**Kick-off: floor-standing six-axis industrial robot arm, 20 kg**

We build welding and handling cells for small metalworking shops and sell them through regional dealers. The dealers want an arm of our own that they can install and repair themselves. We expect 300 a year. The arm, without its control cabinet, should cost us no more than €16,000 to make.

What it must do:
- Carry 20 kg, with the load's centre up to 60 mm ahead of the tool mounting face and 50 mm off its axis.
- Put the wrist centre 1,450 mm from the vertical axis at any height from 200 to 1,000 mm, and still be able to push outwards there.
- Serve stations all round, with no dead sector.
- Reach a fixture 1,000 mm behind its vertical axis and 1,000 mm up without turning round.
- Reach 140°/s on the three main axes, 300°/s on the next two and 500°/s on the last.
- Return to a taught point within ±0.1 mm.

Where it works: 0 to 45 °C, among weld spatter and grinding dust, often on two shifts.

What it must fit:
- Tools to ISO 9409-1-50-4-M6.
- The cells' steel floor plate: four M16 threads on a 300 mm square, and two 10 mm locating pins. From the square's centre the pins stand 115 mm forward and 160 mm right, and 115 mm back and 160 mm left.
- Our cabinet, which drives 200 V servo motors with 24 V brakes and absolute encoders.

Dealers lift the arm with a workshop crane, so it may weigh 280 kg at most. They must be able to change motors, cables and the drives' quick-wearing parts at the customer's site with hand tools and that crane. After a power cut the arm must hold its pose and know its position.

**Design reasoning**

**How long, and how strong**

The far corner of the work space sets the lengths. With the shoulder on the vertical axis at 450 mm height, a point 1,450 mm out and 1,000 mm up is √(1,450² + 550²) = 1,551 mm away. I move the shoulder 230 mm forward, and the distance drops to 1,338 mm. A lower arm of 680 mm and a forearm of 810 mm, set 140 mm above the elbow, span 680 + 822 = 1,502 mm. At that corner the elbow is still 54° short of straight, so the tool can push outwards.

The fixture behind the base is 1,347 mm from the shoulder. The arm reaches it over the top, with the shoulder about 37° back. That calls for an elbow which lifts the forearm far past upright, so I give it 260° of travel.

A parallel linkage would keep the elbow motor down on the turret. It would save 5.4 kg × 9.81 × 0.68 m = 36 N m at the shoulder and stand in the way of the backward reach. I leave it out and put the elbow's drive at the elbow.

With estimated link masses, the shoulder at full stretch holds 9.81 × (43 × 0.30 + 24 × 0.73 + 13 × 1.25 + 4 × 1.55 + 20 × 1.67) ≈ 850 N m. A 141 to 1 cycloidal reducer rated 1,000 N m carries that, and its 9.5 N m motor gives 1,340 N m before losses. The elbow holds about 310 N m against 412 N m, from a 3.8 N m motor. The brakes hold 16 × 141 = 2,256 N m and 8 × 141 = 1,128 N m, so the arm stays up without power.

The swivel carries no weight about its axis, but it must start about 150 kg m². Its 8 N m motor gives 8 × 123.6 × 0.8 = 790 N m, which reaches 140°/s in about half a second.

**A full turn with cables through the middle**

A motor on the vertical axis would be simplest, but then the harness would have to wrap round the outside. I use a hollow cycloidal reducer of 36.75 to 1 and stand the motor 96 mm behind the axis, with a 22-tooth pinion on a 74-tooth gear. A fixed tube of 44 mm bore guards the harness. The turn is spread over some 510 mm of cable between two clamps.

A fixed stop pin takes its own width and the lug's out of the circle. I use a dog that swings 30° to either side, so the turret gets its full ±180° and meets the stop about 2° later.

The trunks cross shoulder and elbow in free loops on one flank, led out by bent tubes. They end at a junction block behind the elbow. The forearm's axis lies above the elbow drive, so the wrist's leads run straight through a hollow roll shaft. Each lead of the trunks has its own plug at the junction block, so the leads can be threaded through one by one.

**One-sided arm, iron below and aluminium above**

A forked lower arm would need a second bearing at each joint and would enclose the cable loops. A single arm bolts straight to both reducer outputs, whose own bearings take the tilt. The elbow, forearm, wrist and load hang 170 mm to the side of the shoulder's output: 61 kg × 9.81 × 0.17 = 102 N m, against 2,700 N m.

Base, swivel housing, turret and lower arm are ductile iron. An aluminium lower arm would be about 20 kg lighter, but at 0.3 m that is only 59 N m, and it would bend more than twice as far. Elbow housing, forearm and wrist body are aluminium A356, because in iron they would weigh 2.6 times as much at a long lever.

The cost aim and 300 a year decide the process. Die-casting tools for pieces this large wouldn't pay, and milling such hollow shapes from solid wastes most of the metal. I choose sand castings, cored where they are hollow, with about 1.5° of draft and 3 mm of stock on machined faces. The lower arm's core needs a window, and its cover carries the cable clips. Flat covers, brackets and the connector box are laser-cut sheet. Shafts, hubs and the two tubes inside the hollow drives are turned steel. The two motor caps are moulded ABS.

**The wrist**

The bend axis lies 103 mm behind the tool face, so the load's lever is √(163² + 50²) = 170.5 mm. That is 33.5 N m, and about 35.5 N m with the wrist's own weight. The bend has a strain wave set rated 40 N m, the roll a hollow unit rated 63 N m. The twist needs 196 × 0.05 = 9.8 N m and has 22 N m.

Motors behind the elbow would need nested tubes and more bevel gears. I put the bend and twist motors across the forearm, 615 and 680 mm from the elbow, and drive by toothed belts. Their 2.8 kg costs about 18 N m at the elbow, which has that to spare. Standard 60 mm motors and stock pulleys also serve the cost aim. One mitre pair turns the twist drive round the corner, and the controller cancels its coupling with the bend.

**Stops**

Swivel, shoulder and elbow end on steel pins in polyurethane buffers. The shoulder's pins are worst off: (2,500 + 850) N m at 107 mm is 31 kN, and 31,300 × 30.5 / 785 = 1,216 MPa in a 20 mm pin. So the 20 mm pins are 42CrMo4 at 42 HRC. That yields at about 1,200 MPa: the skin just gives, but a round pin bends right through only at 1.7 times its yield load. A crash at full speed bends one, and it is replaced. The last three axes end at the controller's limits.

**Putting it together and opening it again**

The swivel reducer goes into its housing, then the turret on top, and the whole onto the base, bolted from below. The swivel motor drops in through a window in the turret's back. Shoulder reducer and motor follow, then the lower arm. The elbow and the forearm with its wrist are built on the bench. The harness follows, before the covers are closed. Two lithium cells in the rear box keep the encoders' turn counts.

**Check against the brief**

- Load of 20 kg at the stated offset: static torque is within the rating on every axis, tightest at the bend with 35.5 of 40 N m. Starts, motor heat at 45 °C and the life of reducers, belts and bearings on two shifts are still to be worked out. The bearings of roll and wrist are then to be tested.
- Forward reach: met, with 1,502 mm against the 1,338 mm needed.
- All round: met, ±180°.
- Fixture behind: met, with 1,502 mm against 1,347 mm.
- Speeds: met, at 170, 165, 170, 335, 335 and 600°/s against 140, 300 and 500°/s. The tightest motor is the shoulder's, at 165 / 6 × 141 = 3,878 rpm of 4,000.
- ±0.1 mm: to be tested. One encoder step is under 0.001 mm at the wrist, so reducers, gears and castings decide. The swivel's gear pair alone gives 0.24 / 74 / 36.75 × 1,450 = 0.13 mm of play there, and the play of all drives must be added up before release.
- 0 to 45 °C, spatter and dust: to be tested. Gear rooms are sealed, and the sheet covers over the openings into turret, lower arm and connector box have gaskets, but the two motor caps have none and each needs one.
- Mass: met, about 240 kg before the harness, of 280 kg allowed.
- Tool face and floor plate: met, with four M6 on a 50 mm circle, and M16 holes on a 300 mm square with both pin holes in place.
- Pose and position after a power cut: met by brakes and cells. The brakes hold at least 2.6 times the static torque, and the cells last 2 × 2,400 / 0.6 = 8,000 h.
- Service on site: to be tried for the roll drive and for new cables. The roll belt runs round the roll tube, so shaft, bearing and reducer must come out, and the bearing sits 0.06 mm tight in the elbow housing. That presses on it with about 3.3 MPa, and 3.3 × 4,900 mm² × 0.15 = 2,400 N draws it. So the roll shaft has three M5 threads between its screws: long screws in them push it off the reducer, with some 5,000 N each at 5 N m, and the bearing comes along. The pull goes through the balls, at an eighth of the bearing's rated 19 kN. Three M4 studs with nuts draw both in again; they and the long screws must come with the arm, and aren't in the model yet. The changes of roll belt and roll motor on the arm and the threading of new cables are to be tried. The other motors come out through the window, under the caps or under the side covers. Shoulder and elbow lose their brakes with their motors, and the arm would fall and could crush the mechanic. So before either motor is loosened, the dealer leans the arm forward and hangs it from the crane, in a sling round the forearm 0.4 m ahead of the elbow. Even at full stretch with the load on, the sling carries only 850 / 1.08 = 787 N for the shoulder or 310 / 0.4 = 775 N for the elbow. The crane lifts the whole arm, 240 × 9.81 = 2,354 N, which leaves room for the estimated masses. A joint whose motor has died is slung where it stands, on the side to which it leans. The service instructions and a sticker on both motor caps must say so; neither exists yet.
- €16,000: not costed; quotes for 300 a year are needed. Sand castings, laser-cut sheet, belts and stock motors serve it.

Two weak spots remain. At full reach, the shoulder's peak torque tilts the swivel's bearings with about 3,000 N m, above their rated 2,450 N m. The controller must ease normal starts there, so that only an emergency stop uses the full peak, for which such bearings take twice their rating. And with the shoulder right back, the elbow's barrel clears the connector box by about 26 mm straight behind, or 11 mm on the stop, but the elbow touches the box's corner in some poses with the swivel near 20°. With the forearm raised, the elbow's rear cover can also reach the floor. So the controller must bar every pose that brings elbow or cover within 20 mm of box or floor. Whether the buyer's cabinet can do both is still to be asked. Straight behind, the barrel's 26 mm still let the shoulder go right back.

design.py (build123d, millimetres) builds the pieces and their assembly, and ends with product, the parts list, where each made piece names the folder of its shop programs. Its other words: bodies: what moves as one, the first standing still; joins: how the copies of a body hold; joints: a tree, each at 0 in the pose drawn; stops: copies that meet at the end of a range; couples: gears, screws, belts and cables; followers: pushed along until they touch; cables: drawn only; order: each copy with the way it comes from, and how far; show: about six seconds of the product at work; stands: false if it is held, hung or bolted down; mounted: what a wall, door or bench holds; pushed: stays until it is moved on; part_of: the larger machine; yearly: how many are made in a year; spec: the ratings, loads, sizes and flows of such a product; drives: what moves each axis; tools: tool points with their payload; tolerances: datums, sizes and fits that matter, by piece. Part 1 of 5:

FILE: design.py
"""Six-axis floor robot for 20 kg: base, turret, bowed lower arm, elbow housing, forearm and belt-driven wrist."""

import math
from bisect import bisect
from functools import cache
from itertools import accumulate
from typing import NamedTuple

from build123d import *


# ---------------------------------------------------------------- kinds of feature

PITCH = {3: 0.5, 4: 0.7, 5: 0.8, 6: 1, 8: 1.25, 10: 1.5, 12: 1.75, 16: 2}  # metric coarse threads
TAP_DRILL = {3: 2.5, 4: 3.3, 5: 4.2, 6: 5, 8: 6.8, 10: 8.5, 12: 10.2}
CLEARANCE = {3: 3.4, 4: 4.5, 5: 5.5, 6: 6.6, 8: 9, 10: 11, 12: 13.5, 16: 18}
CAP_SCREW, BUTTON_SCREW = "ISO4762", "ISO7380"
CAP_HEAD = {3: (5.5, 2.5), 4: (7, 3), 5: (8.5, 4), 6: (10, 5), 8: (13, 6), 10: (16, 8), 12: (18, 10), 16: (24, 14)}  # ISO 4762: head, key
BUTTON_HEAD = {3: (5.7, 1.65, 2), 4: (7.6, 2.2, 2.5), 5: (9.5, 2.75, 3), 6: (10.5, 3.3, 4)}  # ISO 7380: head, height, key
CLINCH = {3: (4.2, 6.3, 1.5), 4: (5.4, 7.9, 2), 6: (8.7, 11, 4)}  # self-clinching nuts: hole, body, height
CLINCH_SHANK = 0.9
KEYS = {10: (3, 1.4), 14: (5, 2.3), 19: (6, 2.8), 22: (6, 2.8)}  # DIN 6885, by shaft: width, depth in the hub
KEY_PLAY = 0.2  # over a key
DRILL_POINT = 140
STOCK = 3  # on the machined faces of castings
DRAFT = 1.5
SLOPE = math.tan(math.radians(DRAFT))
PRINT = 24  # length of the cores' prints
LEAD_IN = 0.6  # chamfer at the mouth of each seat
EDGE_BREAK = 0.4  # chamfer on the other milled edges of the castings that a hand meets; drawn square
RING_LEAD = 30  # degrees, of the lead-in for an O-ring
LIP_LEAD = 20  # degrees, of a shaft's ramp for a lip seal
SLIP = 0.04  # play of a spigot, taken off the spigot: h7 in H7
TIGHT, SNUG = 0.03, 0.01  # a pressed shaft is this much over its hole; a small ball bearing, which keeps its play
BOND = 0.02  # play of a seat that takes retaining compound


def facing(way, x=0, y=0, z=0):
    """The plane through a point that looks along way: "+x", "-y" and so on."""
    normal = Vector(*(float(way[1] == name) for name in "xyz")) * (1 if way[0] == "+" else -1)
    return Plane((x, y, z), x_dir=(0, 1, 0) if way[1] == "x" else (1, 0, 0), z_dir=normal)


def spigot(d):
    return d - SLIP


def journal(bearing):
    """The shaft under a pressed inner ring."""
    return bearing[0] + TIGHT


def bonded(bearing):
    """The shaft that slides blind into an inner ring, with retaining compound."""
    return bearing[0] - BOND


def housed(bearing):
    """The bore round a pressed outer ring."""
    return bearing[1] - (TIGHT if bearing[1] > 30 else SNUG)


def polar(radius, angle):
    return radius * math.cos(math.radians(angle)), radius * math.sin(math.radians(angle))


def ring(circle, count, start=0):
    """Evenly spaced spots on a bolt circle."""
    return [polar(circle / 2, start + 360 * k / count) for k in range(count)]


def grid(across, up):
    """The four corners of a rectangle about the origin."""
    return [(i * across / 2, j * up / 2) for i in (-1, 1) for j in (-1, 1)]


CENTRE = [(0, 0)]


class Bore(NamedTuple):
    """Stepped round seats under the plane at: (diameter, depth), widest first. Depth 0 is a spot face; metal up to above over the plane goes too."""
    at: Plane
    steps: list
    above: float = STOCK + 1


class LeadIn(NamedTuple):
    """The cone that squeezes an O-ring into a bore of diameter d, under the plane at."""
    at: Plane
    d: float


class Spigot(NamedTuple):
    """A round register of diameter d and that length under the plane at, cut free out to around."""
    at: Plane
    d: float
    length: float
    around: float
    above: float = STOCK + 1


class Pocket(NamedTuple):
    """A rectangle with round corners, cut to depth under the plane at; depth 0 only faces it."""
    at: Plane
    width: float
    height: float
    corner: float
    depth: float = 0
    above: float = STOCK + 1


class Holes(NamedTuple):
    """Holes at spots of the plane at. kind: "drilled", "reamed" or "tapped" (d and depth are then the thread's); sink: (diameter, depth) of a counterbore."""
    at: Plane
    spots: list
    d: float
    depth: float
    kind: str = "drilled"
    through: bool = True
    sink: tuple = ()
    above: float = 0

    def places(self, lift=0):
        """Where a screw's head bears: on the counterbore's floor or the face, or lift above it."""
        return [self.at.location * Pos(x, y, lift - (self.sink[1] if self.sink else 0)) for x, y in self.spots]


def tapped(at, spots, size, depth, through=False):
    return Holes(at, spots, size, depth, "tapped", through)


def cleared(at, spots, size, depth, sink=(), above=0):
    return Holes(at, spots, CLEARANCE[size], depth, "drilled", True, sink, above)


def clinched(at, spots, size, thick):
    """Holes in sheet for self-clinching nuts, which sit on its back."""
    return Holes(at, spots, CLINCH[size][0], thick)


def reamed(at, spots, d, depth, through=False):
    return Holes(at, spots, d, depth, "reamed", through)


def dowel_way(at, spots, dowel):
    """The blind hole that slips over the half of a dowel that stands out."""
    return Holes(at, spots, dowel[0] + DOWEL_PLAY, dowel[1] / 2 + 1, through=False)


def zero_notch(way, centre, radius, angle, wide=6, deep=8):
    """A notch in a rim, down to radius; angle runs from +x toward +z. A gauge key lies in the notches of both links at the joint's zero."""
    at = facing(way, *centre)
    return Pocket(Plane(at.location * Rot(0, 0, angle * at.y_dir.Z) * Pos(radius + wide + 1, 0)), 2 * wide + 2, wide, wide / 2 - 0.1, deep, above=1)


class Turned(NamedTuple):
    """A turned piece along z from start: (diameter, ends at) of each step outside and inside; a bore of 0 is solid. ramp: (z, depth) of the outer edge that leads a lip seal on."""
    start: float
    outside: list
    inside: list = ()
    edge: float = 0.4
    ramp: tuple = (None, 0)

    @property
    def end(self):
        return self.outside[-1][1]


class Gear(NamedTuple):
    module: float
    teeth: int
    backlash: float = 0.08

    @property
    def pitch(self):
        return self.module * self.teeth

    @property
    def tip(self):
        return self.module * (self.teeth + 2)


class Belt(NamedTuple):
    """A toothed belt from a driving pulley at the origin to a driven one on +x, by their numbers of teeth."""
    teeth: int
    driving: int
    driven: int

    @property
    def radii(self):
        return [teeth * BELT_PITCH / (2 * math.pi) for teeth in (self.driving, self.driven)]

    @property
    def span(self):
        straight = (self.teeth - (self.driving + self.driven) / 2) * BELT_PITCH
        return (straight + math.sqrt(straight ** 2 - 8 * (self.radii[1] - self.radii[0]) ** 2)) / 4

    @property
    def lean(self):
        return math.asin((self.radii[1] - self.radii[0]) / self.span)

    @property
    def turns(self):
        """The angles at which both pulleys have a groove."""
        return [90 + math.degrees(self.lean + run) for run in (0, self.span * math.cos(self.lean) / self.radii[1])]


class Guide(NamedTuple):
    """Where a harness guide stands, on a pad that looks along +y; its mouth points along heading, in degrees from +x toward +z."""
    x: float
    y: float
    z: float
    heading: float

    @property
    def at(self):
        return facing("+y", self.x, self.y, self.z).rotated((0, -self.heading, 0))


class Motor(NamedTuple):
    """An AC servo motor: the flange's face is z = 0, the shaft points to +z; body includes the brake."""
    frame: float
    flange: float
    pilot: float
    pilot_high: float
    circle: float
    screw: int
    shaft: float
    shaft_long: float
    end_screw: int
    body: float
    brake: float
    encoder: float
    encoder_long: float

    @property
    def spots(self):
        return ring(self.circle, 4, 45)


class Plug(NamedTuple):
    """An elbow plug that stands on z = 0 over a socket; the cable leaves along +x."""
    wide: float
    high: float
    socket: float
    outlet: float
    outlet_x: float
    outlet_z: float


class Reducer(NamedTuple):
    """A closed reducer: its flange seats on z = 0, the pilot lies below, and the output face is at z = out_at."""
    flange: float
    thick: float
    pilot: float
    below: float
    body: float
    above: float
    out: float
    out_at: float
    spots: list
    screw: int
    out_spots: list
    out_screw: int
    out_depth: float


# ---------------------------------------------------------------- skeleton

SHOULDER_X, SHOULDER_Z = 230, 450
ARM = 680  # shoulder to elbow
OFFSET = 140  # elbow to the forearm's axis
FOREARM = 810  # elbow to the wrist centre
NOSE = 103  # wrist centre to the tool flange
DIP = 3.5  # the forearm points this far down
SWIVEL_RANGE, SHOULDER_RANGE, ROLL_RANGE, BEND_RANGE, TWIST_RANGE = (-180, 180), (-110, 150), (-180, 180), (-135, 135), (-360, 360)
ELBOW_RANGE = (-180 - DIP, 80 - DIP)
OVERRUN = 2  # degrees from the end of a range to its buffer

GROUND = Pos()
SHOULDER = Pos(SHOULDER_X, 0, SHOULDER_Z)
ELBOW = SHOULDER * Pos(0, 0, ARM) * Rot(0, DIP, 0)
ROLL = ELBOW * Pos(0, 0, OFFSET)
WRIST = ROLL * Pos(FOREARM, 0, 0)

# ---------------------------------------------------------------- bought drives

MOTOR_1 = Motor(frame=130, flange=12, pilot=110, pilot_high=6, circle=145, screw=8, shaft=22, shaft_long=45, end_screw=6, body=142, brake=40, encoder=84, encoder_long=32)
MOTOR_2 = MOTOR_1._replace(body=170)
MOTOR_3 = Motor(frame=100, flange=12, pilot=80, pilot_high=5, circle=115, screw=8, shaft=19, shaft_long=40, end_screw=6, body=128, brake=36, encoder=66, encoder_long=28)
MOTOR_4 = MOTOR_5 = Motor(frame=60, flange=7, pilot=50, pilot_high=3, circle=70, screw=4, shaft=14, shaft_long=30, end_screw=5, body=95, brake=26, encoder=38, encoder_long=20)
MOTOR_6 = MOTOR_5._replace(body=72)
LARGE_PLUG, SMALL_PLUG = Plug(18, 16, 12, 14, 17, 8), Plug(10, 14, 6, 8, 9, 10)
POWER_PLUG, ELBOW_PLUG = Plug(40, 40, 30, 24, 34, 21), Plug(26, 27, 20, 18, 24, 15)
MOTOR_PLUGS = {MOTOR_1.frame: (LARGE_PLUG, POWER_PLUG), MOTOR_3.frame: (LARGE_PLUG, ELBOW_PLUG), MOTOR_4.frame: (SMALL_PLUG, SMALL_PLUG)}  # encoder, power
SOCKETS_APART, WRIST_LEAD = 14, 5  # on the small motors; across their leads
REDUCER_1 = Reducer(flange=250, thick=22, pilot=199, below=20, body=199, above=43, out=140, out_at=50, spots=ring(227, 8, 22.5), screw=12, out_spots=ring(112, 8, 22.5), out_screw=12, out_depth=24)
REDUCER_2 = Reducer(flange=189, thick=18, pilot=160, below=30, body=152, above=32, out=132, out_at=40, spots=ring(174, 12, 15), screw=8, out_spots=ring(100, 9), out_screw=12, out_depth=23)
REDUCER_3 = Reducer(flange=159, thick=14, pilot=136, below=28, body=128, above=25, out=104, out_at=33, spots=ring(148, 12, 15), screw=6, out_spots=ring(80, 9), out_screw=8, out_depth=16)
REDUCER_4 = Reducer(flange=115, thick=9, pilot=90, below=27.5, body=90, above=17, out=76, out_at=21, spots=ring(102, 12), screw=4, out_spots=ring(57, 12), out_screw=4, out_depth=6)
RATIO_1, RATIO_2, RATIO_3, RATIO_4, RATIO_5, RATIO_6 = 36.75, 141, 141, 80, 100, 50
BELT_PITCH, BELT_WIDE = 5, 9
BELT_4, BELT_5, BELT_6 = Belt(63, 28, 36), Belt(98, 20, 20), Belt(72, 20, 20)
GREASE_WAY = 6  # through the carriers of the cycloidal reducers
DOWEL, SMALL_DOWEL, DOWEL_PLAY = (8, 20), (6, 16), 0.1  # one clocks each link on its pilot; cap screws of class 12.9 carry the torque
CORD, GROOVE_WIDE, GROOVE_DEEP, CASE_CORD = 2, 2.7, 1.5, 6  # O-rings round the pilots of reducers and motors
TERMINAL_THICK, TERMINAL_LONG = 0.8, 18
SPLINE_D, SPLINE_WIDE, SPLINE_SPOTS = 70, 7.5, ring(62, 12)  # size 20 strain wave set: circular spline
CUP_D, CUP_LONG, CUP_BOSS, CUP_BORE, CUP_FLOOR, CUP_SPOTS, CUP_SCREW = 50.4, 21.3, 32, 16, 4.3, ring(24, 8, 22.5), 5  # its flexspline
WAVE_START, WAVE_END, WAVE_D = -0.5, 15, 49  # its wave generator, from the spline's seat
INPUT_GEAR_LONG = 28  # of reducers 2 and 3, past the motor's shaft
RING_COLLAR = 13.5  # what bears on the inner ring of a 6900
BEARING_6812, BEARING_6819, BEARING_6810, BEARING_6900, BEARING_685 = (60, 78, 10), (95, 120, 13), (50, 65, 7), (10, 22, 6), (5, 11, 5)
BEND_ROLLER, TWIST_ROLLER = (60, 76, 8), (40, 65, 10)  # crossed roller bearings; shims set the nip of cap and retainer on their outer rings
SWIVEL_SEAL, TUBE_SEAL, INPUT_SEAL, FLANGE_SEAL, END_CAP = (50, 72, 8), (28, 40, 7), (14, 22, 3), (50, 58, 4), (47, 7)
WASHERS = {"M4": (4.3, 9, 0.8), "M16": (17, 30, 3), "M4 large": (4.3, 12, 1), "M5 large": (5.3, 20, 1.2), "M6 large": (6.4, 30, 1.5), "M6 spring": (6.1, 11.8, 1.6), "M6 sealing": (6.2, 10, 1), "M12 sealing": (12.2, 18, 1.5)}
CLIP_BAND, CLIP_WIDE, CLIP_TAB, CLIP_REACH = 2.5, 14, 2, 10  # lined P-clips; reach: screw from the loop
BUNDLE, TRUNKS, LEADS = 30, 25, 12  # across the clips of the whole harness, of the two trunks and of the wrist's four leads; each squeezes what it holds
GASKET, GASKET_SET = 1, 0.8  # as cut, and squeezed under a cover

# ---------------------------------------------------------------- stops and harness guides

# A stop is a tough steel pin, let deep into its casting, in a polyurethane buffer. It holds the drive's peak torque, and bends to take up a crash at full speed; it is then renewed.
STOP_PIN = Turned(-36, [(20 + TIGHT, 19), (18, 42)], edge=0.6)  # swivel and shoulder; hardened and tempered to 42 HRC
ELBOW_PIN = Turned(-22, [(14 + TIGHT, 18)], edge=0.6)
STRETCH = 0.5  # a buffer's bore is this much under its pin
BUFFER = Turned(STOP_PIN.outside[0][1], [(26, STOP_PIN.end)], [(STOP_PIN.outside[1][0] - STRETCH, STOP_PIN.end)], edge=0.8)
ELBOW_BUFFER = Turned(0, [(22, ELBOW_PIN.end)], [(ELBOW_PIN.outside[0][0] - TIGHT - STRETCH, ELBOW_PIN.end)], edge=0.8)
BUFFER_R, ELBOW_BUFFER_R = BUFFER.outside[0][0] / 2, ELBOW_BUFFER.outside[0][0] / 2


def pin_sockets(at, spots, pin):
    return reamed(at, spots, round(pin.outside[0][0] - TIGHT), -pin.start)


# The trunks cross shoulder and elbow in free loops on the arm's far side. A bent tube leads each loop out where the arm never comes.
GUIDE_2, GUIDE_3 = Guide(64, 150, 286, 46), Guide(66, 64, 178, 195)  # on the turret; on the elbow housing, measured from the elbow
GUIDE_D, GUIDE_WALL, GUIDE_BEND, GUIDE_RUN, GUIDE_SET = 35, 2, 70, 20, 1  # the tube; its straight end; how far it stands back in its flange
LOOP_2, LOOP_3 = (60, 44, 66), (-111, -17, 106)  # the middle of each loop, from its axis: x, z, heading
GUIDE_FLANGE, GUIDE_THICK, GUIDE_SPOTS, GUIDE_BOSS, GUIDE_WAY = 76, 5, ring(62, 4, 45), 80, 32
GLAND_LONG, GLAND_COLLAR = 16, 3  # the split insert that clamps the trunks in a guide's mouth
GUIDE_BUSH = Turned(0.1, [(GUIDE_D - 1, GUIDE_SET), (GUIDE_D - 2 * GUIDE_WALL, 9)], [(28, 9)], edge=0.3)  # covers the tube's edge at its root
POWER_TRUNK, SIGNAL_TRUNK, EARTH_LEAD = (14, -6.3, 0), (12, 7, 0), (3, 1.2, 7)  # diameter, and place in glands and clips: outward, sideways

# ---------------------------------------------------------------- base

FOOT, FOOT_HIGH, FOOT_CORNER = 354, 20, 22
DRUM_D, BASE_HIGH = 350, 123
NECK_X, NECK_WIDE = -200, 220  # the rear of the base, which carries the connector box
LUG_OUT, LUG_WIDE, LUG_HIGH, LUG_Z = 183, 66, 80, 50  # a lug on three sides: two transport screws and the drain plug
DECK_UNDER, DECK_TOP, DECK_THICK, DECK_BOSS, WELL_D = 43, 61, 12, 168, 318
CARRIER_Z = 63  # reducer 1 stands here
PILOT = 4  # depth of the reducers' output seats
TUBE_COLLAR = (76, 4)
CHANNEL_WIDE, CHANNEL_END, PORT_WIDE, PORT_Z, PORT_HIGH = 184, -186, 96, 34, 22  # cable way to the box
DOG_X, DOG_Z, DOG_REACH, DOG_WIDE, DOG_THICK, DOG_PIN = -184, 78, 95, 36, 15, (16, 32)  # swinging stop of axis 1
DOG_SWING, DOG_HOME = 30, 42  # it meets its buffer; with the pin bent, it lies on the end of its slot
STOP_1_X, STOP_1_Z = -180, 101  # the foot of its two stop pins
DOG_EYE = Holes(Plane.XY.offset(DOG_THICK), CENTRE, DOG_PIN[0] + 0.5, DOG_THICK)
MARK_LONG, MARK_HIGH, MARK_THICK, MARK_SPOTS = 24, 14, 1, [(-7.5, 0), (7.5, 0)]  # zero marks of axis 1
MARK_TICK = (0.4, MARK_HIGH - 2)
MARK_Y, MARK_Z = -169, (114, 135)
DRAIN_Y, DRAIN_Z, DRAIN_RIB = 62, 52, 26  # old grease leaves reducer 1 through its carrier and a gallery to the far lug


def dog_flank(swing, z):
    """How far out the leaning dog reaches at a height."""
    return (z - DOG_Z) * math.tan(math.radians(swing)) + DOG_WIDE / 2 / math.cos(math.radians(swing))


def dowel_spot(reducer):
    """On the output's bolt circle, between two bolts."""
    return [(-round(math.hypot(*reducer.out_spots[0])), 0)]


BASE_SOLE = Pocket(facing("-z", x=-12), 420, 390, 45)
BASE_RIM = Pocket(facing("+z", x=-12, z=BASE_HIGH), 420, 390, 45)
ANCHORS = cleared(facing("+z", z=FOOT_HIGH), grid(300, 300), 16, FOOT_HIGH, sink=(34, 2))
FOOT_PINS = reamed(facing("-z"), [(k * 115, k * 160) for k in (-1, 1)], 10, 12)  # for the floor plate's two locating pins
CARRIER_SEAT = Bore(facing("+z", z=CARRIER_Z + PILOT), [(DECK_BOSS + 8, 0), (REDUCER_1.out, PILOT), (TUBE_COLLAR[0], PILOT + TUBE_COLLAR[1]), (66, CARRIER_Z + PILOT - DECK_UNDER + STOCK + 1)])
DECK_FACE = Bore(facing("-z", z=DECK_UNDER), [(152, 0)])
CARRIER_HOLES = cleared(DECK_FACE.at, REDUCER_1.out_spots, 12, CARRIER_Z - DECK_UNDER)
CARRIER_DOWEL = reamed(facing("+z", z=CARRIER_Z), dowel_spot(REDUCER_1), DOWEL[0], DOWEL[1] / 2)
NECK_FACE = Pocket(facing("-x", NECK_X, 0, BASE_HIGH / 2), NECK_WIDE + 40, BASE_HIGH + 60, 45, above=8)
PORT = Pocket(facing("-x", NECK_X, 0, PORT_Z), PORT_WIDE, PORT_HIGH, 7, CHANNEL_END - NECK_X + 3, above=0)
BOX_HOLES = tapped(facing("-x", NECK_X, 0, 58), grid(172, 60), 6, 12)
ENTRY_HOLES = tapped(PORT.at, [(-57, 0), (57, 0)], 6, CHANNEL_END - NECK_X + 2, through=True)
STOP_WELL = Pocket(facing("+z", STOP_1_X, 0, BASE_HIGH), 2 * BUFFER_R + 2, 196, 12, BASE_HIGH - STOP_1_Z, above=0)
DOG_SLOT = Pocket(facing("+z", DOG_X, 0, STOP_1_Z), DOG_THICK + 1, round(2 * dog_flank(DOG_HOME, STOP_1_Z)), 7.5, STOP_1_Z - DOG_Z + DOG_WIDE / 2 + 2, above=0)
DOG_PIN_HOLE = reamed(facing("-x", NECK_X, 0, DOG_Z), CENTRE, DOG_PIN[0], DOG_PIN[1] + 1)
STOP_1_HOLES = pin_sockets(facing("+z", STOP_1_X, 0, STOP_1_Z), [(0, k * (dog_flank(DOG_SWING, STOP_1_Z + BUFFER.end) + BUFFER_R)) for k in (-1, 1)], STOP_PIN)
LUG_FACES = [Bore(facing(way, x * (LUG_OUT - 3), y * (LUG_OUT - 3), z), [(26, 0)]) for way, x, y, z in (("-y", 0, -1, LUG_Z), ("+x", 1, 0, LUG_Z), ("+y", 0, 1, DRAIN_Z))]
LUG_HOLES = [tapped(face.at, CENTRE, 12, 19) for face in LUG_FACES]
DRAIN_GALLERY = Holes(LUG_FACES[2].at, CENTRE, TAP_DRILL[12], LUG_OUT - 3 - DRAIN_Y, through=False)
DRAIN_DROP = Holes(facing("+z", 0, DRAIN_Y, CARRIER_Z), CENTRE, GREASE_WAY, CARRIER_Z - DRAIN_Z, through=False)
MARK_FLATS = [Pocket(facing("-y", 0, MARK_Y, z), 84, MARK_HIGH + 8, 7) for z in MARK_Z]
MARK_HOLES = [tapped(flat.at, MARK_SPOTS, 3, 6) for flat in MARK_FLATS]

# ---------------------------------------------------------------- connector box

SHEET, BEND_R = 2, 2
BOX_LONG = 90
BOX_LOW, BOX_TOP, BOX_LIP, BOX_GAP, BOX_RELIEF = 16, 172, 18, 0.3, 5
BOX_HIGH, BOX_REAR = BOX_TOP - BOX_LOW, NECK_X - BOX_LONG
BOX_MID = (BOX_LOW + BOX_TOP) / 2
BOX_WALL = facing("-x", NECK_X - SHEET, 0, BOX_MID)  # inside of its front wall
PLATE_THICK = 3
PLATE_HOLES = clinched(facing("-x", BOX_REAR, 0, BOX_MID), [(i * 100, j * 62) for i in (-1, 1) for j in (-1, 0, 1)], 4, SHEET)
SOCKET_CUT, SOCKET_SIZE, SOCKET_SCREWS = (35, 112, 2), (43, 140, 28), grid(32, 130)  # size 24 B bulkhead connectors
SOCKET_INSIDE, SOCKET_FLANGE = 14, 4
# Sockets and hoods keep out of the arm's sweep: power lies level at the foot of the plate, signal stands on the box's far wall
POWER_SOCKET_Z, SIGNAL_SOCKET_X = 50, NECK_X - 36
POWER_CUT = Pocket(Plane((0, BOX_MID - POWER_SOCKET_Z, PLATE_THICK), x_dir=(0, 1, 0), z_dir=(0, 0, 1)), *SOCKET_CUT, PLATE_THICK)
SIGNAL_CUT = Pocket(facing("+y", SIGNAL_SOCKET_X, NECK_WIDE / 2, BOX_MID), *SOCKET_CUT, SHEET)
POWER_HOLES, SIGNAL_HOLES = (clinched(cut.at, SOCKET_SCREWS, 4, cut.depth) for cut in (POWER_CUT, SIGNAL_CUT))
HATCH_X, HATCH, LID, LID_THICK, LID_SPOTS = NECK_X - BOX_LONG / 2, (44, 140), (70, 166), 1.5, grid(56, 152)  # battery hatch on top
LID_HOLES = clinched(facing("+z", HATCH_X, 0, BOX_TOP), LID_SPOTS, 4, SHEET)
BOARD, BOARD_SPOTS, BOARD_HOLE, STANDOFF = (76, 48, 1.6), grid(68, 40), 3.2, (4.2, 8)
BOARD_PLUGS = {"J1": (-30, -8), "J2": (-30, 8), "J3": (28, 0)}  # two cells in, back-up out
BOARD_AT = facing("-x", NECK_X, 46, 136)
STANDOFF_HOLES = Holes(BOARD_AT.offset(SHEET), BOARD_SPOTS, STANDOFF[0], SHEET)
HOLDER, HOLDER_FLOOR, CELL, CELL_PITCH = (58, 40, 14), 2, (14.3, 50.3), 22  # battery holder and AA cells
CELL_BAY = 14.6  # takes the thickest cell of IEC 60086
HOLDER_HOLES = clinched(facing("-x", NECK_X - SHEET, -46, 142), [(-15, 0), (15, 0)], 3, SHEET)
EARTH_HOLE = tapped(facing("-x", NECK_X, -75, 40), CENTRE, 6, ENTRY_HOLES.depth, through=True)  # on the base's bare face, in a window of the box
EARTH_WINDOW = Pocket(Plane(EARTH_HOLE.at.location * Pos(0, -13, SHEET)), 16, 42, 6, SHEET)
ENTRY = (130, 26, 12)  # the split frame that clamps the harness at the port
ENTRY_WAYS = {"earth": (EARTH_LEAD[0], 44), "power trunk": (POWER_TRUNK[0], 33), "shoulder power": (11, 12), "swivel power": (11, -3), "signal trunk": (SIGNAL_TRUNK[0], -22), "swivel signal": (5, -34), "shoulder signal": (5, -42)}  # diameter, y
BOX_PORT = PORT._replace(at=PORT.at.offset(SHEET), depth=SHEET)
HATCH_CUT = Pocket(LID_HOLES.at, *HATCH, 8, SHEET, above=0)
BOX_SCREW_HOLES, BOX_ENTRY_HOLES = (cleared(holes.at.offset(SHEET), holes.spots, 6, SHEET) for holes in (BOX_HOLES, ENTRY_HOLES))

# ---------------------------------------------------------------- swivel drive

COLLAR_D, COLLAR_LOW = 342, 126
FLANGE_D, FLANGE_LOW, FLANGE_TOP = 390, 176, 193
SWIVEL_PARTING = 183
FLOOR_Z, TURRET_FOOT = 190, 364  # the turret and motor 1 stand on this floor
GALLERY = (264, 316, 170)  # ring-shaped relief under the floor: inside, outside, top
STOP_LUG = (193, 24, 146)  # under the flange: out to, wide, down to
SWIVEL_SEAT_Z = CARRIER_Z + REDUCER_1.out_at
CENTRE_GEAR, SWIVEL_PINION = Gear(2, 74, 0.12), Gear(2, 22, 0.12)
MOTOR_1_X = -(CENTRE_GEAR.pitch + SWIVEL_PINION.pitch) / 2
SUN_BORE, SUN_D, SUN_FLANGE, SUN_THICK, SUN_PILOT, SUN_SPOTS = 54, 64, 92, 10, 62, ring(78, 6)
GEAR_LOW, GEAR_TOP, GEAR_BEARING_Z = 147, 164, 168
SWIVEL_SEAL_Z = GEAR_BEARING_Z + BEARING_6812[2] + 0.5

SWIVEL_SEAT = Bore(facing("-z", z=SWIVEL_SEAT_Z), [(GALLERY[0] + 4, 0), (REDUCER_1.pilot, REDUCER_1.below + 3), (160, GEAR_BEARING_Z - 1 - SWIVEL_SEAT_Z), (housed(BEARING_6812), GEAR_BEARING_Z + BEARING_6812[2] - SWIVEL_SEAT_Z),
                                                    (SWIVEL_SEAL[1], SWIVEL_SEAL_Z + SWIVEL_SEAL[2] - SWIVEL_SEAT_Z), (56, FLANGE_TOP + 0.5 - SWIVEL_SEAT_Z)])
CASE_1_HOLES = tapped(SWIVEL_SEAT.at, REDUCER_1.spots, 12, 22)
TURRET_SPOTS = [spot for spot in ring(290, 12, 15) if spot[0] > -130]
TURRET_BOLTS = cleared(facing("-z", z=GALLERY[2]), TURRET_SPOTS, 10, FLANGE_TOP + 2 - GALLERY[2], sink=(18, 2))
TURRET_SEAT = Bore(facing("+z", z=FLANGE_TOP), [(TURRET_FOOT, FLANGE_TOP - FLOOR_Z)], above=0)
MOTOR_1_SEAT = Bore(facing("+z", MOTOR_1_X, 0, FLOOR_Z), [(MOTOR_1.pilot, MOTOR_1.pilot_high + 1), (56, 55)], above=0)
MOTOR_1_HOLES = tapped(MOTOR_1_SEAT.at, MOTOR_1.spots, 8, 15)
TURRET_DOWEL = reamed(facing("+z", z=FLOOR_Z), [(145, 0)], DOWEL[0], DOWEL[1] / 2)
GREASE_1 = tapped(facing("+z", z=FLOOR_Z), [(45, -45), (60, 20)], 6, FLOOR_Z - GEAR_BEARING_Z + 1, through=True)
POST_Y, POST_WIDE, POST_HIGH, POST_FOOT, POST_THICK, POST_CLIP_Z = BUNDLE / 2 + CLIP_BAND, 60, 214, 52, 5, 200  # harness bracket: tall, so that the swivel twists half a metre of harness
POST_CLIP_X, POST_SPOTS = 8, [(-15, 40), (15, 40)]
POST_X = BUNDLE / 2 + CLIP_BAND + CLIP_REACH - POST_CLIP_X
POST_HOLES = tapped(facing("+z", POST_X, POST_Y, FLOOR_Z), POST_SPOTS, 6, 13)
POST_CLIP_HOLE = clinched(facing("-y", POST_CLIP_X, 0, POST_CLIP_Z), CENTRE, 6, POST_THICK)

SWIVEL_TUBE = Turned(CARRIER_Z - TUBE_COLLAR[1], [(TUBE_COLLAR[0] - SLIP, CARRIER_Z), (SWIVEL_SEAL[0], FLOOR_Z - 1)], [(44, FLOOR_Z - 1)], edge=0.5, ramp=(FLOOR_Z - 1, 1.8))
TUBE_CORD_Z = CARRIER_Z + 12  # the O-ring that seals it in the reducer's carrier
CENTRE_BLANK = Turned(GEAR_LOW, [(CENTRE_GEAR.tip, GEAR_TOP), (66, GEAR_BEARING_Z), (bonded(BEARING_6812), GEAR_BEARING_Z + BEARING_6812[2])], [(SUN_PILOT, GEAR_LOW + 4), (SUN_BORE, GEAR_BEARING_Z + BEARING_6812[2])])
CENTRE_HOLES = cleared(Plane.XY.offset(GEAR_TOP), SUN_SPOTS, 5, GEAR_TOP - GEAR_LOW, sink=(10, 6))
SWIVEL_PINION_BLANK = Turned(MOTOR_1.pilot_high, [(36, 24), (SWIVEL_PINION.tip, MOTOR_1.shaft_long + 0.5)], [(MOTOR_1.shaft, MOTOR_1.shaft_long + 0.5)])

# ---------------------------------------------------------------- turret and shoulder

# z, rear, front, near side, far side, fullness (far, near)
TURRET_ROWS = [(182, -187, 187, -187, 187, (2, 2)), (204, -191, 184, -185, 180, (2.05, 2.1)), (240, -202, 182, -166, 152, (2.4, 3)), (278, -204, 208, -144, 126, (2.8, 4.4)),
               (316, -198, 262, -126, 116, (3.2, 5)), (356, -174, 296, -114, 112, (4.4, 5)), (410, -118, 312, -105, 110, (5, 5)), (460, -54, 314, -99, 108, (5, 5)),
               (510, 24, 306, -92, 104, (4.2, 5)), (546, 96, 290, -84, 96, (3.4, 4.5)), (570, 166, 264, -66, 76, (3, 3.5))]
TURRET_WALL = 10
RIBS, RIB_HIGH, RIB_WIDE = [((-104, 352), (104, 480)), ((-84, 317), (112, 419)), ((-52, 287), (168, 373))], 18, 42  # on the near flank: from, to
RIB_HOLLOW = (0.6, 2.5, 13)  # the groove behind each rib keeps the wall even: its share of the rib's width, how much higher and deeper it lies
MOUTH_2_LEAN, MOUTH_2_Y, MOUTH_2_ROUND, MOUTH_2_D = 6, -106, 9, 176
JOINT_2_Y, MOTOR_2_Y, MOTOR_2_BOSS, FACE_2_THICK = 130, 76, 200, 18
BARREL_2 = [(116, -125), (131, -50, 300), (135, -10, 300), (131, JOINT_2_Y + STOCK)]  # radius, y
BARREL_2_ROOM = [(105, -125), (120, -50, 290), (124, -10, 100), (121, JOINT_2_Y - FACE_2_THICK, 5)]
MOUTH_2_WALL = 13
MOUTH_2 = facing("-y", SHOULDER_X, MOUTH_2_Y, SHOULDER_Z).rotated((-MOUTH_2_LEAN, 0, 0))
CAP_THICK, CAP_2_D = 3, 200
CAP_2 = [(76, 0), (72, 10), (50, 10), (46, 30)]  # crown of the black cap: radius, height over the mouth
FOOT_TOP, FOOT_BORE, FOOT_NOTCH = 216, 268, (-168, 144)  # inner flange of the turret and its notch for motor 1
BACK_LEAN, BACK_POINT, WINDOW, BACK_COVER = 40, (-99, 0, 406), (186, 146, 24), (214, 172, 38)  # motor 1 lifts out through this window on the turret's back
BACK = facing("+z", *BACK_POINT).rotated((0, -BACK_LEAN, 0))
BACK_SPOTS = [(-100, 0), (100, 0), *grid(100, 159)]
STOP_2_R, STOP_2_BOSS, LUG_2_HALF = 107, 44, 12  # the shoulder's stop pins, their bosses, and half the angle of the arm's lug
STOP_2_SPOTS = [polar(STOP_2_R, end + k * (OVERRUN + LUG_2_HALF + math.degrees(math.asin(BUFFER_R / STOP_2_R))) - 90) for k, end in zip((-1, 1), SHOULDER_RANGE)]
ZERO_2, ZERO_3 = (126.5, -50), (92, -10)  # zero notches of shoulder and elbow: radius, angle
GUIDE_2_FLOOR = 14  # under the pad of the harness guide

TURRET_SOLE = Bore(facing("-z", z=FLOOR_Z), [(TURRET_FOOT + 20, 0)], above=9)
TURRET_SPIGOT = Spigot(TURRET_SOLE.at, TURRET_FOOT - 0.3, FLANGE_TOP - FLOOR_Z + 0.5, TURRET_FOOT + 30, above=0)
TURRET_THREADS = tapped(TURRET_SOLE.at, TURRET_SPOTS, 10, 19)
TURRET_DOWEL_WAY = dowel_way(TURRET_SOLE.at, TURRET_DOWEL.spots, DOWEL)
REDUCER_2_SEAT = Bore(facing("+y", SHOULDER_X, JOINT_2_Y, SHOULDER_Z), [(270, 0), (REDUCER_2.pilot, REDUCER_2.below + 4), (MOTOR_2.pilot, JOINT_2_Y - MOTOR_2_Y + STOCK + 1)])
CASE_2_HOLES = tapped(REDUCER_2_SEAT.at, REDUCER_2.spots, 8, 15)
TURRET_NOTCH = zero_notch("+y", (SHOULDER_X, JOINT_2_Y, SHOULDER_Z), *ZERO_2)
GUIDE_2_SEAT = Bore(GUIDE_2.at, [(GUIDE_BOSS + 2, 0), (GUIDE_WAY, GUIDE_2_FLOOR + 2)])
GUIDE_2_HOLES = tapped(GUIDE_2.at, GUIDE_SPOTS, 5, 9)
STOP_2_HOLES = pin_sockets(REDUCER_2_SEAT.at, STOP_2_SPOTS, STOP_PIN)
MOTOR_2_SEAT = Bore(facing("-y", SHOULDER_X, MOTOR_2_Y, SHOULDER_Z), [(170, 0)])
MOTOR_2_LEAD = LeadIn(MOTOR_2_SEAT.at, MOTOR_2.pilot)
MOTOR_2_HOLES = tapped(MOTOR_2_SEAT.at, MOTOR_2.spots, 8, 15)
GREASE_2 = tapped(MOTOR_2_SEAT.at, [(0, 73)], 6, JOINT_2_Y - MOTOR_2_Y - REDUCER_2.below - 4, through=True)
CAP_2_RECESS = [(CAP_2_D / 2 + 1, -CAP_THICK), (CAP_2_D / 2 + 1.8, 1)]  # cast in: radius, height over the mouth
CAP_2_SPOTS = ring(188, 4)
CAP_2_HOLES = tapped(MOUTH_2.offset(-CAP_THICK), CAP_2_SPOTS, 4, MOUTH_2_WALL - CAP_THICK + 1, through=True)
BACK_FACE = Pocket(BACK, 400, 240, 45, above=8)
BACK_WINDOW = Pocket(BACK, *WINDOW, TURRET_WALL + 2, above=0)
BACK_HOLES = tapped(BACK, BACK_SPOTS, 5, TURRET_WALL + 2, through=True)

# ---------------------------------------------------------------- lower arm, measured from the shoulder

ARM_PARTING = 152
# z, rear, front, inner side, outer side
ARM_ROWS = [(-30, -80, 94, 144, 196), (30, -82, 127, 141, 216), (100, -64, 143, 140, 228), (160, -52, 148, 140, 232), (260, -39, 152, 140, 236), (360, -31, 150, 140, 236),
            (465, -29, 138, 138, 228), (545, -32, 122, 133, 214), (620, -44, 104, 127, 196), (684, -56, 84, 124, 170)]
ARM_FULL, ARM_WALL = (4, 6), 8
HUB_2_OUT, HUB_3_OUT, BOLT_2_Y, BOLT_3_Y = 222, 180, 196, 155  # outer faces and the floors of the bolt wells
HUB_2 = [(129.5, 133), (130, ARM_PARTING, 150), (129, 184, 40), (100, 212, 30), (82, HUB_2_OUT + STOCK)]  # radius, y
HUB_3 = [(95, 103), (96.2, ARM_PARTING, 100), (95.9, 163, 12), (66, HUB_3_OUT + STOCK)]
TROUGH_2, TROUGH_3 = [(76, 190), (106, 190, 6), (122.5, 175, 8), (123, 133)], [(60, 157), (80, 157, 5), (88, 148, 6), (88.5, 103)]  # room for the reducers round the bosses
JOINT_3_Y = 100
OUT_2_Y, OUT_3_Y = JOINT_2_Y + REDUCER_2.out_at, JOINT_3_Y + REDUCER_3.out_at
LUG_2, LUG_2_RIB = (97, 146, 198), (72, 166)  # stop lug in the shoulder's trough: inside radius, from y, to y; its rib to the boss
STOP_PAD, STOP_PAD_Y, STOP_R, STOP_ANGLES = (38, 28), 104, 128, (0, 32)  # two stop blocks under the elbow, degrees forward of straight down
ARM_WINDOW_AT, ARM_WINDOW, ARM_COVER = (57, 238, 300), (54, 170), (86, 202)  # core window in the outer side; its cover carries the trunks' clips
ARM_COVER_SPOTS, ARM_COVER_THICK = [(i * 35, j * 78) for i in (-1, 1) for j in (-1, 0, 1)], 3
ARM_CLIP_Y, ARM_CLIP_APART = ARM_WINDOW_AT[1] + GASKET_SET + ARM_COVER_THICK, 76
LOOP_Y = ARM_CLIP_Y + 16.5  # the plane of the loops
ARM_CLIP_X = 14  # the clips' screws, from the middle of the cover
ARM_EARTH_BOSS = (118, 26)  # x, diameter
HUB_2_COVER, HUB_2_SPOTS, HUB_3_COVER, HUB_3_SPOTS = 156, ring(143, 4, 45), 124, ring(111, 4, 45)
WELL_MARGIN = 18  # the covers' faces are so much wider, and run out of the hubs without a ridge

OUT_2_SEAT = Bore(facing("-y", y=OUT_2_Y - PILOT), [(158, 0), (REDUCER_2.out, PILOT)])
OUT_3_SEAT = Bore(facing("-y", y=OUT_3_Y - PILOT, z=ARM), [(126, 0), (REDUCER_3.out, PILOT)])
STOP_FACES = [Bore(facing("-y", polar(STOP_R, angle - 90)[0], STOP_PAD_Y, ARM + polar(STOP_R, angle - 90)[1]), [(47, 0)]) for angle in STOP_ANGLES]
STOP_HOLES = pin_sockets(facing("-y", y=STOP_PAD_Y, z=ARM), [polar(STOP_R, angle - 90) for angle in STOP_ANGLES], ELBOW_PIN)
ARM_DOWELS = [reamed(seat.at.offset(-PILOT), dowel_spot(reducer), DOWEL[0], DOWEL[1] / 2) for seat, reducer in ((OUT_2_SEAT, REDUCER_2), (OUT_3_SEAT, REDUCER_3))]
ARM_NOTCHES = [zero_notch("-y", (0, HUB_2[0][1], 0), *ZERO_2), zero_notch("-y", (0, HUB_3[0][1], ARM), *ZERO_3)]
WELL_2 = Bore(facing("+y", y=HUB_2_OUT), [(HUB_2_COVER + WELL_MARGIN, 0), (128, HUB_2_OUT - BOLT_2_Y)], above=7)
WELL_3 = Bore(facing("+y", y=HUB_3_OUT, z=ARM), [(HUB_3_COVER + WELL_MARGIN, 0), (100, HUB_3_OUT - BOLT_3_Y)], above=22)
OUT_2_HOLES = cleared(facing("+y", y=BOLT_2_Y), REDUCER_2.out_spots, 12, BOLT_2_Y - OUT_2_Y)
OUT_3_HOLES = cleared(facing("+y", y=BOLT_3_Y, z=ARM), REDUCER_3.out_spots, 8, BOLT_3_Y - OUT_3_Y)
GREASE_WAYS = [Holes(holes.at, CENTRE, TAP_DRILL[6], holes.depth + PILOT) for holes in (OUT_2_HOLES, OUT_3_HOLES)]  # across each reducer from its nipple
GREASE_OUTLETS = [tapped(hole.at, CENTRE, 6, 10) for hole in GREASE_WAYS]
HUB_2_HOLES = tapped(WELL_2.at, HUB_2_SPOTS, 5, 10)
HUB_3_HOLES = tapped(WELL_3.at, HUB_3_SPOTS, 5, 10)
ARM_PAD = Pocket(facing("+y", *ARM_WINDOW_AT), ARM_COVER[0] + 14, ARM_COVER[1] + 14, 20)
ARM_COVER_HOLES = tapped(ARM_PAD.at, ARM_COVER_SPOTS, 5, 15, through=True)
ARM_EARTH_FACE = Bore(facing("+y", ARM_EARTH_BOSS[0], *ARM_WINDOW_AT[1:]), [(ARM_EARTH_BOSS[1] + 4, 0)])
ARM_CLIP_HOLES = clinched(Plane.XY.offset(ARM_COVER_THICK), [(ARM_CLIP_X, k * ARM_CLIP_APART / 2) for k in (1, -1)], 6, ARM_COVER_THICK)
ARM_EARTH_HOLE = tapped(ARM_EARTH_FACE.at, CENTRE, 6, 18, through=True)

# ---------------------------------------------------------------- elbow housing, measured from the elbow along the forearm

MOUTH_3_Y, MOUTH_3_D, CAP_3_D = -80, 138, 162
BARREL_3 = [(91, MOUTH_3_Y, 7), (98, -8, 300), (95, JOINT_3_Y + STOCK)]  # radius, y
CAP_3 = [(62, 0), (58, 10), (42, 10), (38, 30)]
ELBOW_WALL, MOUTH_3_WALL, MOTOR_3_Y = 8, 12, 52
BARREL_3_ROOM = [(82, MOUTH_3_Y + MOUTH_3_WALL, 4), (86, MOTOR_3_Y - STOCK, 4)]
REAR_X, REAR_NEAR, REAR_FAR, REAR_LOW, REAR_TOP, REAR_CORNER = -40, -33, 60, 98, 222, 12  # the box behind axis 4
# x, bottom, top, half width, fullness
NECK_ROWS = [(66, -52, 208, 28, 2.8), (88, -30, 214, 42, 2.8), (112, -8, 215, 63, 2.7), (138, 21, 213, 69, 2.5), (172, 50, 210, 68, 2.2), (200, 68, 207, 66.5, 2.05), (214, 74, 206, 66, 2)]
GUSSET_ROOM = [(50, -36, 104, 16, 2.6), (88, -14, 100, 27, 2.6), (112, 14, 84, 45, 2.7), (132, 34, 85, 48, 3), (146, 48, 84, 42, 3), (156, 58, 80, 28, 2.6)]
REAR_ROOM = (-24, 60, 202)  # from x, bottom, top
BLISTER_FROM = 102  # the swelling over the motor's pulley of axis 4
# x, bottom, top, near side, fullness
BLISTER_ROWS = [(60, 98, 206, -126, 3.8), (124, 100, 204, -124, 3.6), (144, 103, 201, -118, 3.3), (157, 110, 194, -100, 3), (172, 118, 186, -74, 2.6), (188, 126, 178, -50, 2.4)]
SNOUT_D, SNOUT_FROM, SNOUT_X = 136, 206, 224
MOTOR_4_RISE = 9  # the motor lies so many degrees above axis 4
MOTOR_4_Y, MOTOR_4_Z = polar(BELT_4.span, 180 - MOTOR_4_RISE)
MOTOR_4_X, ADAPTER_THICK, ADAPTER_D, ADAPTER_FLAT, ADAPTER_SPOTS = 100, 8, 96, 40, [(0, -43), (-43, 0), (0, 43)]
PULLEY_ROOM, PULLEY_ROOM_END, BELT_WAY, BELT_4_X = 76, 138, 60, 124.5
END_CAP_Y, END_CAP_X, END_CAP_BOSS = -93, 162, 58
ROLL_SEAT_X, BULKHEAD_X = 159.5, 111
ROLL_BEARING_X = 210  # at the snout's mouth, 50 ahead of the reducer's own bearing, so that the two share the forearm's moment
ROLL_BEARING_SEAT = BEARING_6819[1] - 2 * TIGHT  # stays tight in warm aluminium
LUG_3_R, LUG_3_Y = 135, 99  # stop lug on the far side
UNDER_PAD = (26, 106, 62)  # a flat pad under the barrel: wide, down to, out to y
BUFFER_3_HALF = math.degrees(math.asin(ELBOW_BUFFER_R / STOP_R))

LUG_3_ANGLES = (STOP_ANGLES[1] + BUFFER_3_HALF + ELBOW_RANGE[1] + OVERRUN + DIP - 90, STOP_ANGLES[0] - BUFFER_3_HALF + ELBOW_RANGE[0] - OVERRUN + DIP + 270)
REAR_MID = ((REAR_NEAR + REAR_FAR) / 2, (REAR_LOW + REAR_TOP) / 2)
REAR_OPENING = (58, 86, 150)  # wide, high, its middle
COVER_LONG, COVER_SLOPE, COVER_WALL, COVER_SPOTS, COVER_POST, COVER_GRIP = 104, (34, 16), 4, grid(74, 56), 16, 12  # the elbow's rear cover
SHELF_Z, SHELF_LONG, SHELF_WIDE, SHELF_HIGH, SHELF_SPOTS, JUNCTION_SPOTS = 196, 80, 50, 19, [(-15, 12), (15, 12)], [(-66, -15), (-66, 15)]  # junction bracket
JUNCTION = (34, 54, 74)
COVER_WIDE, COVER_HIGH = REAR_FAR - REAR_NEAR, REAR_TOP - REAR_LOW
COVER_SEAT = Pocket(facing("-z"), COVER_WIDE + 20, COVER_HIGH + 20, 20)
COVER_BOLTS = cleared(Plane.XY.offset(COVER_LONG), COVER_SPOTS, 5, COVER_LONG, sink=(10, COVER_LONG - COVER_GRIP))
JUNCTION_HOLES = cleared(Plane.XY.offset(SHEET), JUNCTION_SPOTS, 4, SHEET)
LEAD_CLIP_HOLE = clinched(Plane((-26, LEADS / 2 + CLIP_BAND + CLIP_REACH - REAR_MID[0], 0), x_dir=(0, 1, 0), z_dir=(0, 0, -1)), CENTRE, 6, SHEET)

REDUCER_3_SEAT = Bore(facing("+y", y=JOINT_3_Y), [(196, 0), (REDUCER_3.pilot, REDUCER_3.below + 4), (MOTOR_3.pilot, JOINT_3_Y - MOTOR_3_Y + STOCK + 1)])
CASE_3_HOLES = tapped(REDUCER_3_SEAT.at, REDUCER_3.spots, 6, 13)
ELBOW_NOTCH = zero_notch("+y", (0, JOINT_3_Y, 0), *ZERO_3)
GUIDE_3_SEAT = Bore(GUIDE_3.at, [(GUIDE_BOSS + 2, 0), (GUIDE_WAY, GUIDE_3.y - MOTOR_3_Y + STOCK + 6)])
GUIDE_3_HOLES = tapped(GUIDE_3.at, GUIDE_SPOTS, 5, 10)
MOTOR_3_SEAT = Bore(facing("-y", y=MOTOR_3_Y), [(137, 0)])
MOTOR_3_LEAD = LeadIn(MOTOR_3_SEAT.at, MOTOR_3.pilot)
MOTOR_3_HOLES = tapped(MOTOR_3_SEAT.at, MOTOR_3.spots, 8, JOINT_3_Y - MOTOR_3_Y - REDUCER_3.below - 4, through=True)
GREASE_3 = tapped(MOTOR_3_SEAT.at, [(0, -58)], 6, MOTOR_3_HOLES.depth, through=True)
CAP_3_SEAT = Bore(facing("-y", y=MOUTH_3_Y), [(CAP_3_D + 1, CAP_THICK)], above=1)
CAP_3_SPOTS = ring(150, 4)
CAP_3_HOLES = tapped(CAP_3_SEAT.at.offset(-CAP_THICK), CAP_3_SPOTS, 4, MOUTH_3_WALL - CAP_THICK + 1, through=True)
ROLL_SEAT = Bore(facing("+x", SNOUT_X, 0, OFFSET), [(SNOUT_D + 4, 0), (ROLL_BEARING_SEAT, SNOUT_X - ROLL_BEARING_X), (REDUCER_4.flange + 1, SNOUT_X - ROLL_SEAT_X), (REDUCER_4.pilot, SNOUT_X - BULKHEAD_X),
                                                     (TUBE_SEAL[1], SNOUT_X - BULKHEAD_X + TUBE_SEAL[2]), (32, SNOUT_X - MOTOR_4_X + 3)], above=6)
CASE_4_HOLES = tapped(facing("+x", ROLL_SEAT_X, 0, OFFSET), REDUCER_4.spots, 4, 9)
SNOUT_NOTCH = Pocket(facing("+x", SNOUT_X, 0, OFFSET - SNOUT_D / 2 - 4), 8, 16, 3.9, 8, above=0)  # at zero, a gauge pin in place of the zeroing screw goes into it
END_CAP_SEAT = Bore(facing("+x", END_CAP_X, END_CAP_Y, OFFSET + MOTOR_4_Z), [END_CAP], above=34)
END_CAP_WAY = Bore(END_CAP_SEAT.at.offset(-END_CAP[1]), [(36, END_CAP_X - END_CAP[1] - PULLEY_ROOM_END + 1)], above=1)
ADAPTER_FACE = Pocket(facing("-y", MOTOR_4_X + ADAPTER_THICK - 18, MOTOR_4_Y + ADAPTER_FLAT + 1.5, OFFSET + MOTOR_4_Z), 36, 130, 10.5, above=92)
PULLEY_SEAT = Bore(facing("-x", MOTOR_4_X + ADAPTER_THICK, MOTOR_4_Y, OFFSET + MOTOR_4_Z), [(PULLEY_ROOM, PULLEY_ROOM_END - MOTOR_4_X - ADAPTER_THICK)], above=0.5)
ADAPTER_THREADS = tapped(PULLEY_SEAT.at, ADAPTER_SPOTS, 4, 10)
LEAD_HOLE = Holes(facing("-y", MOTOR_4_X - MOTOR_4.body - SMALL_PLUG.outlet_z, REAR_NEAR, OFFSET + MOTOR_4_Z), CENTRE, 25, ELBOW_WALL + 2)  # passes the plugs of motor 4
REAR_FACE = Pocket(facing("-x", REAR_X, REAR_MID[0], REAR_MID[1] + 7), REAR_FAR - REAR_NEAR + 30, REAR_TOP - REAR_LOW + 20, 11, above=6)
COVER_HOLES = tapped(facing("-x", REAR_X, *REAR_MID), COVER_SPOTS, 5, 10)
SHELF_HOLES = tapped(facing("-x", REAR_X, REAR_MID[0], SHELF_Z), [(u, -v) for u, v in SHELF_SPOTS], 4, 10)
TOP_PAD = Pocket(facing("+z", 30, REAR_MID[0], REAR_TOP - 2), 90, 70, 11, above=6)  # accessory pad
TOP_HOLES = tapped(TOP_PAD.at, grid(60, 40), 8, 12)

ROLL_OUT_X = ROLL_SEAT_X + REDUCER_4.out_at
INPUT_4_X, INPUT_4_D, INPUT_4_SHAFT, INPUT_4_BORE, INPUT_4_SPOTS = ROLL_SEAT_X - 33.5, 42, 35, 29, ring(35.5, 6)  # hollow input of reducer 4
COLLAR_X, FOREARM_X, ROLL_FLANGE, ROLL_SPIGOT, ROLL_SPOTS = 226, 236, 124, 80, ring(109, 8, 22.5)
ROLL_FLOOR_X = ROLL_OUT_X + 10.5
ROLL_SHAFT = Turned(ROLL_OUT_X - 3, [(86, ROLL_BEARING_X - 4), (bonded(BEARING_6819), ROLL_BEARING_X + BEARING_6819[2] + 0.5), (101, COLLAR_X), (ROLL_FLANGE, FOREARM_X), (ROLL_SPIGOT - SLIP, FOREARM_X + 4)],
                    [(REDUCER_4.out, ROLL_OUT_X), (40, ROLL_OUT_X + 2), (TUBE_SEAL[0], ROLL_FLOOR_X), (68, FOREARM_X + 4)], edge=0.6)
ROLL_OUT_HOLES = cleared(Plane.XY.offset(ROLL_FLOOR_X), REDUCER_4.out_spots, 4, ROLL_FLOOR_X - ROLL_OUT_X)
ROLL_JACKS = tapped(ROLL_OUT_HOLES.at, ring(57, 3, 15), 5, ROLL_OUT_HOLES.depth, through=True)  # between those holes: screws push the shaft off the reducer, and the roll bearing comes along
ROLL_THREADS = tapped(Plane.XY.offset(FOREARM_X), ROLL_SPOTS, 6, FOREARM_X - COLLAR_X, through=True)
ROLL_DOWEL = reamed(ROLL_THREADS.at, [(0, round(math.hypot(*ROLL_SPOTS[0]), 1))], SMALL_DOWEL[0], ROLL_THREADS.depth, through=True)
ROLL_TUBE = Turned(MOTOR_4_X - 2, [(TUBE_SEAL[0], ROLL_OUT_X + 2), (TUBE_SEAL[0] + TIGHT + SNUG, ROLL_FLOOR_X), (32, ROLL_FLOOR_X + 3)], [(23, ROLL_FLOOR_X + 3)], edge=0.5, ramp=(MOTOR_4_X - 2, 1.4))
PULLEY_LAND, PULLEY_GROOVE, BELT_BACK = 0.57, (3.2, 2.16), 1.17  # HTD 5M: under the pitch line, groove, over the pitch line
ROLL_RIM, ROLL_TEETH_X = BELT_4.radii[1] - PULLEY_LAND, (BELT_4_X - 6, BELT_4_X + 6)
ROLL_PULLEY = Turned(ROLL_TEETH_X[0] - 5, [(50, ROLL_TEETH_X[0]), (2 * ROLL_RIM, ROLL_TEETH_X[1])], [(43, INPUT_4_X - 6), (INPUT_4_BORE, INPUT_4_X), (INPUT_4_D, ROLL_TEETH_X[1])])
ROLL_PULLEY_HOLES = cleared(facing("-z", z=INPUT_4_X - 6), INPUT_4_SPOTS, 3, 6)
ADAPTER = Turned(0, [(ADAPTER_D, ADAPTER_THICK), (60, ADAPTER_THICK + 5)], [(MOTOR_4.pilot, ADAPTER_THICK + 5)])
ADAPTER_HOLES = cleared(facing("-z"), ADAPTER_SPOTS, 4, ADAPTER_THICK)
ADAPTER_SLOTS = [Pocket(Plane(place * Rot(0, 0, 90)), ADAPTER_HOLES.d, ADAPTER_HOLES.d + 2, ADAPTER_HOLES.d / 2, ADAPTER_THICK + 0.3, above=0) for place in ADAPTER_HOLES.places()]  # they tension the belt
MOTOR_4_HOLES = tapped(facing("-z"), MOTOR_4.spots, 4, ADAPTER_THICK, through=True)
ADAPTER_SIDE = Pocket(facing("-z", ADAPTER_FLAT + 8), 16, 80, 7, ADAPTER_THICK + 0.3, above=0)

# ---------------------------------------------------------------- forearm, measured along its axis from the elbow

FLANGE_4_THICK, TAB_R, TAB_WIDE = 12, 70, 24  # its flange, with a tab for the zeroing screw underneath
FLANGE_4_COLLAR, NECK_CONE = (96, 6), [(50, 1), (44, 14)]  # behind the flange, a collar clears the screws' heads and runs out into the neck on a cone: radius, x
STEP_X, CHEEK_IN, CHEEK_OUT, SIDE_COVER_OUT = 590, 46, 72, 100  # the covers start at the step and lie on the cheeks
# x, half width, half height, fullness
FOREARM_ROWS = [(FOREARM_X + 4, 45, 45, 2), (340, 44.5, 44.5, 2), (430, 45, 45, 2), (480, 51, 47, 2.3), (540, 72, 53, 3.6), (STEP_X + STOCK + 2, SIDE_COVER_OUT, 58, 7)]
FOREARM_SIDE = [(STEP_X, 59), (720, 59, 300), (FOREARM + 18, 53, 30), (FOREARM + 58, 24, 22), (FOREARM + 60, 0)]  # upper half of the outline of cheeks and covers
FOREARM_WALL = 6.5
FORK_ROOT = [(FOREARM - 90, 0), (FOREARM - 91, 24), (FOREARM - 98, 34), (FOREARM - 100, 70)]  # x, height: clear of the wrist at full bend
MOTOR_ROOM = [(STEP_X - 12, 50), (FOREARM - 106, 50), (FOREARM - 105, 28), (FOREARM - 98, 19)]
BAY_FROM, BAY_TO, BAY_HIGH, BAY_FLOOR, GATE_TO, GATE_HIGH = STEP_X + 8, FOREARM - 50, 90, 57, FOREARM - 99, 64  # belt bays and the windows for the motors
GATE_Y = 65  # the windows reach in under the rims of the bays
PULLEY_FROM, PULLEY_WIDE, PULLEY_FLANGE, PULLEY_WEB = 81, 14, 2.5, BAY_FLOOR + MOTOR_5.shaft_long + 0.5  # a flange stands so far over the rim
BELT_TOOTH = [(0.58, 1.94), (1.2, 1.4), (1.55, 0)]  # half a tooth
BELT_Y = PULLEY_FROM + PULLEY_WIDE / 2
MOTOR_PLATE, MOTOR_PLATE_THICK, EAR_FROM, EAR_HIGH, EAR_SPOTS, EAR_SLOT = 60, 5, -10, 88, [(u, v) for u in (-1, 19) for v in (-37, 37)], 4
MOTOR_PLATE_BORE = MOTOR_5.pilot + 0.3
SIDE_COVER_WALL, SIDE_COVER_LEAN, SIDE_COVER_ROUND = 3.5, 25, 14
SIDE_COVER_SPOTS = [(x, k * 50) for x in (STEP_X + 9, 716) for k in (-1, 1)] + [(FOREARM + 51.5, 0)]
SIDE_COVER_POST, SIDE_COVER_GRIP, STEP_GAP = 10.5, 11, 0.5
SIDE_COVER_HIGH = SIDE_COVER_OUT - CHEEK_OUT - GASKET_SET
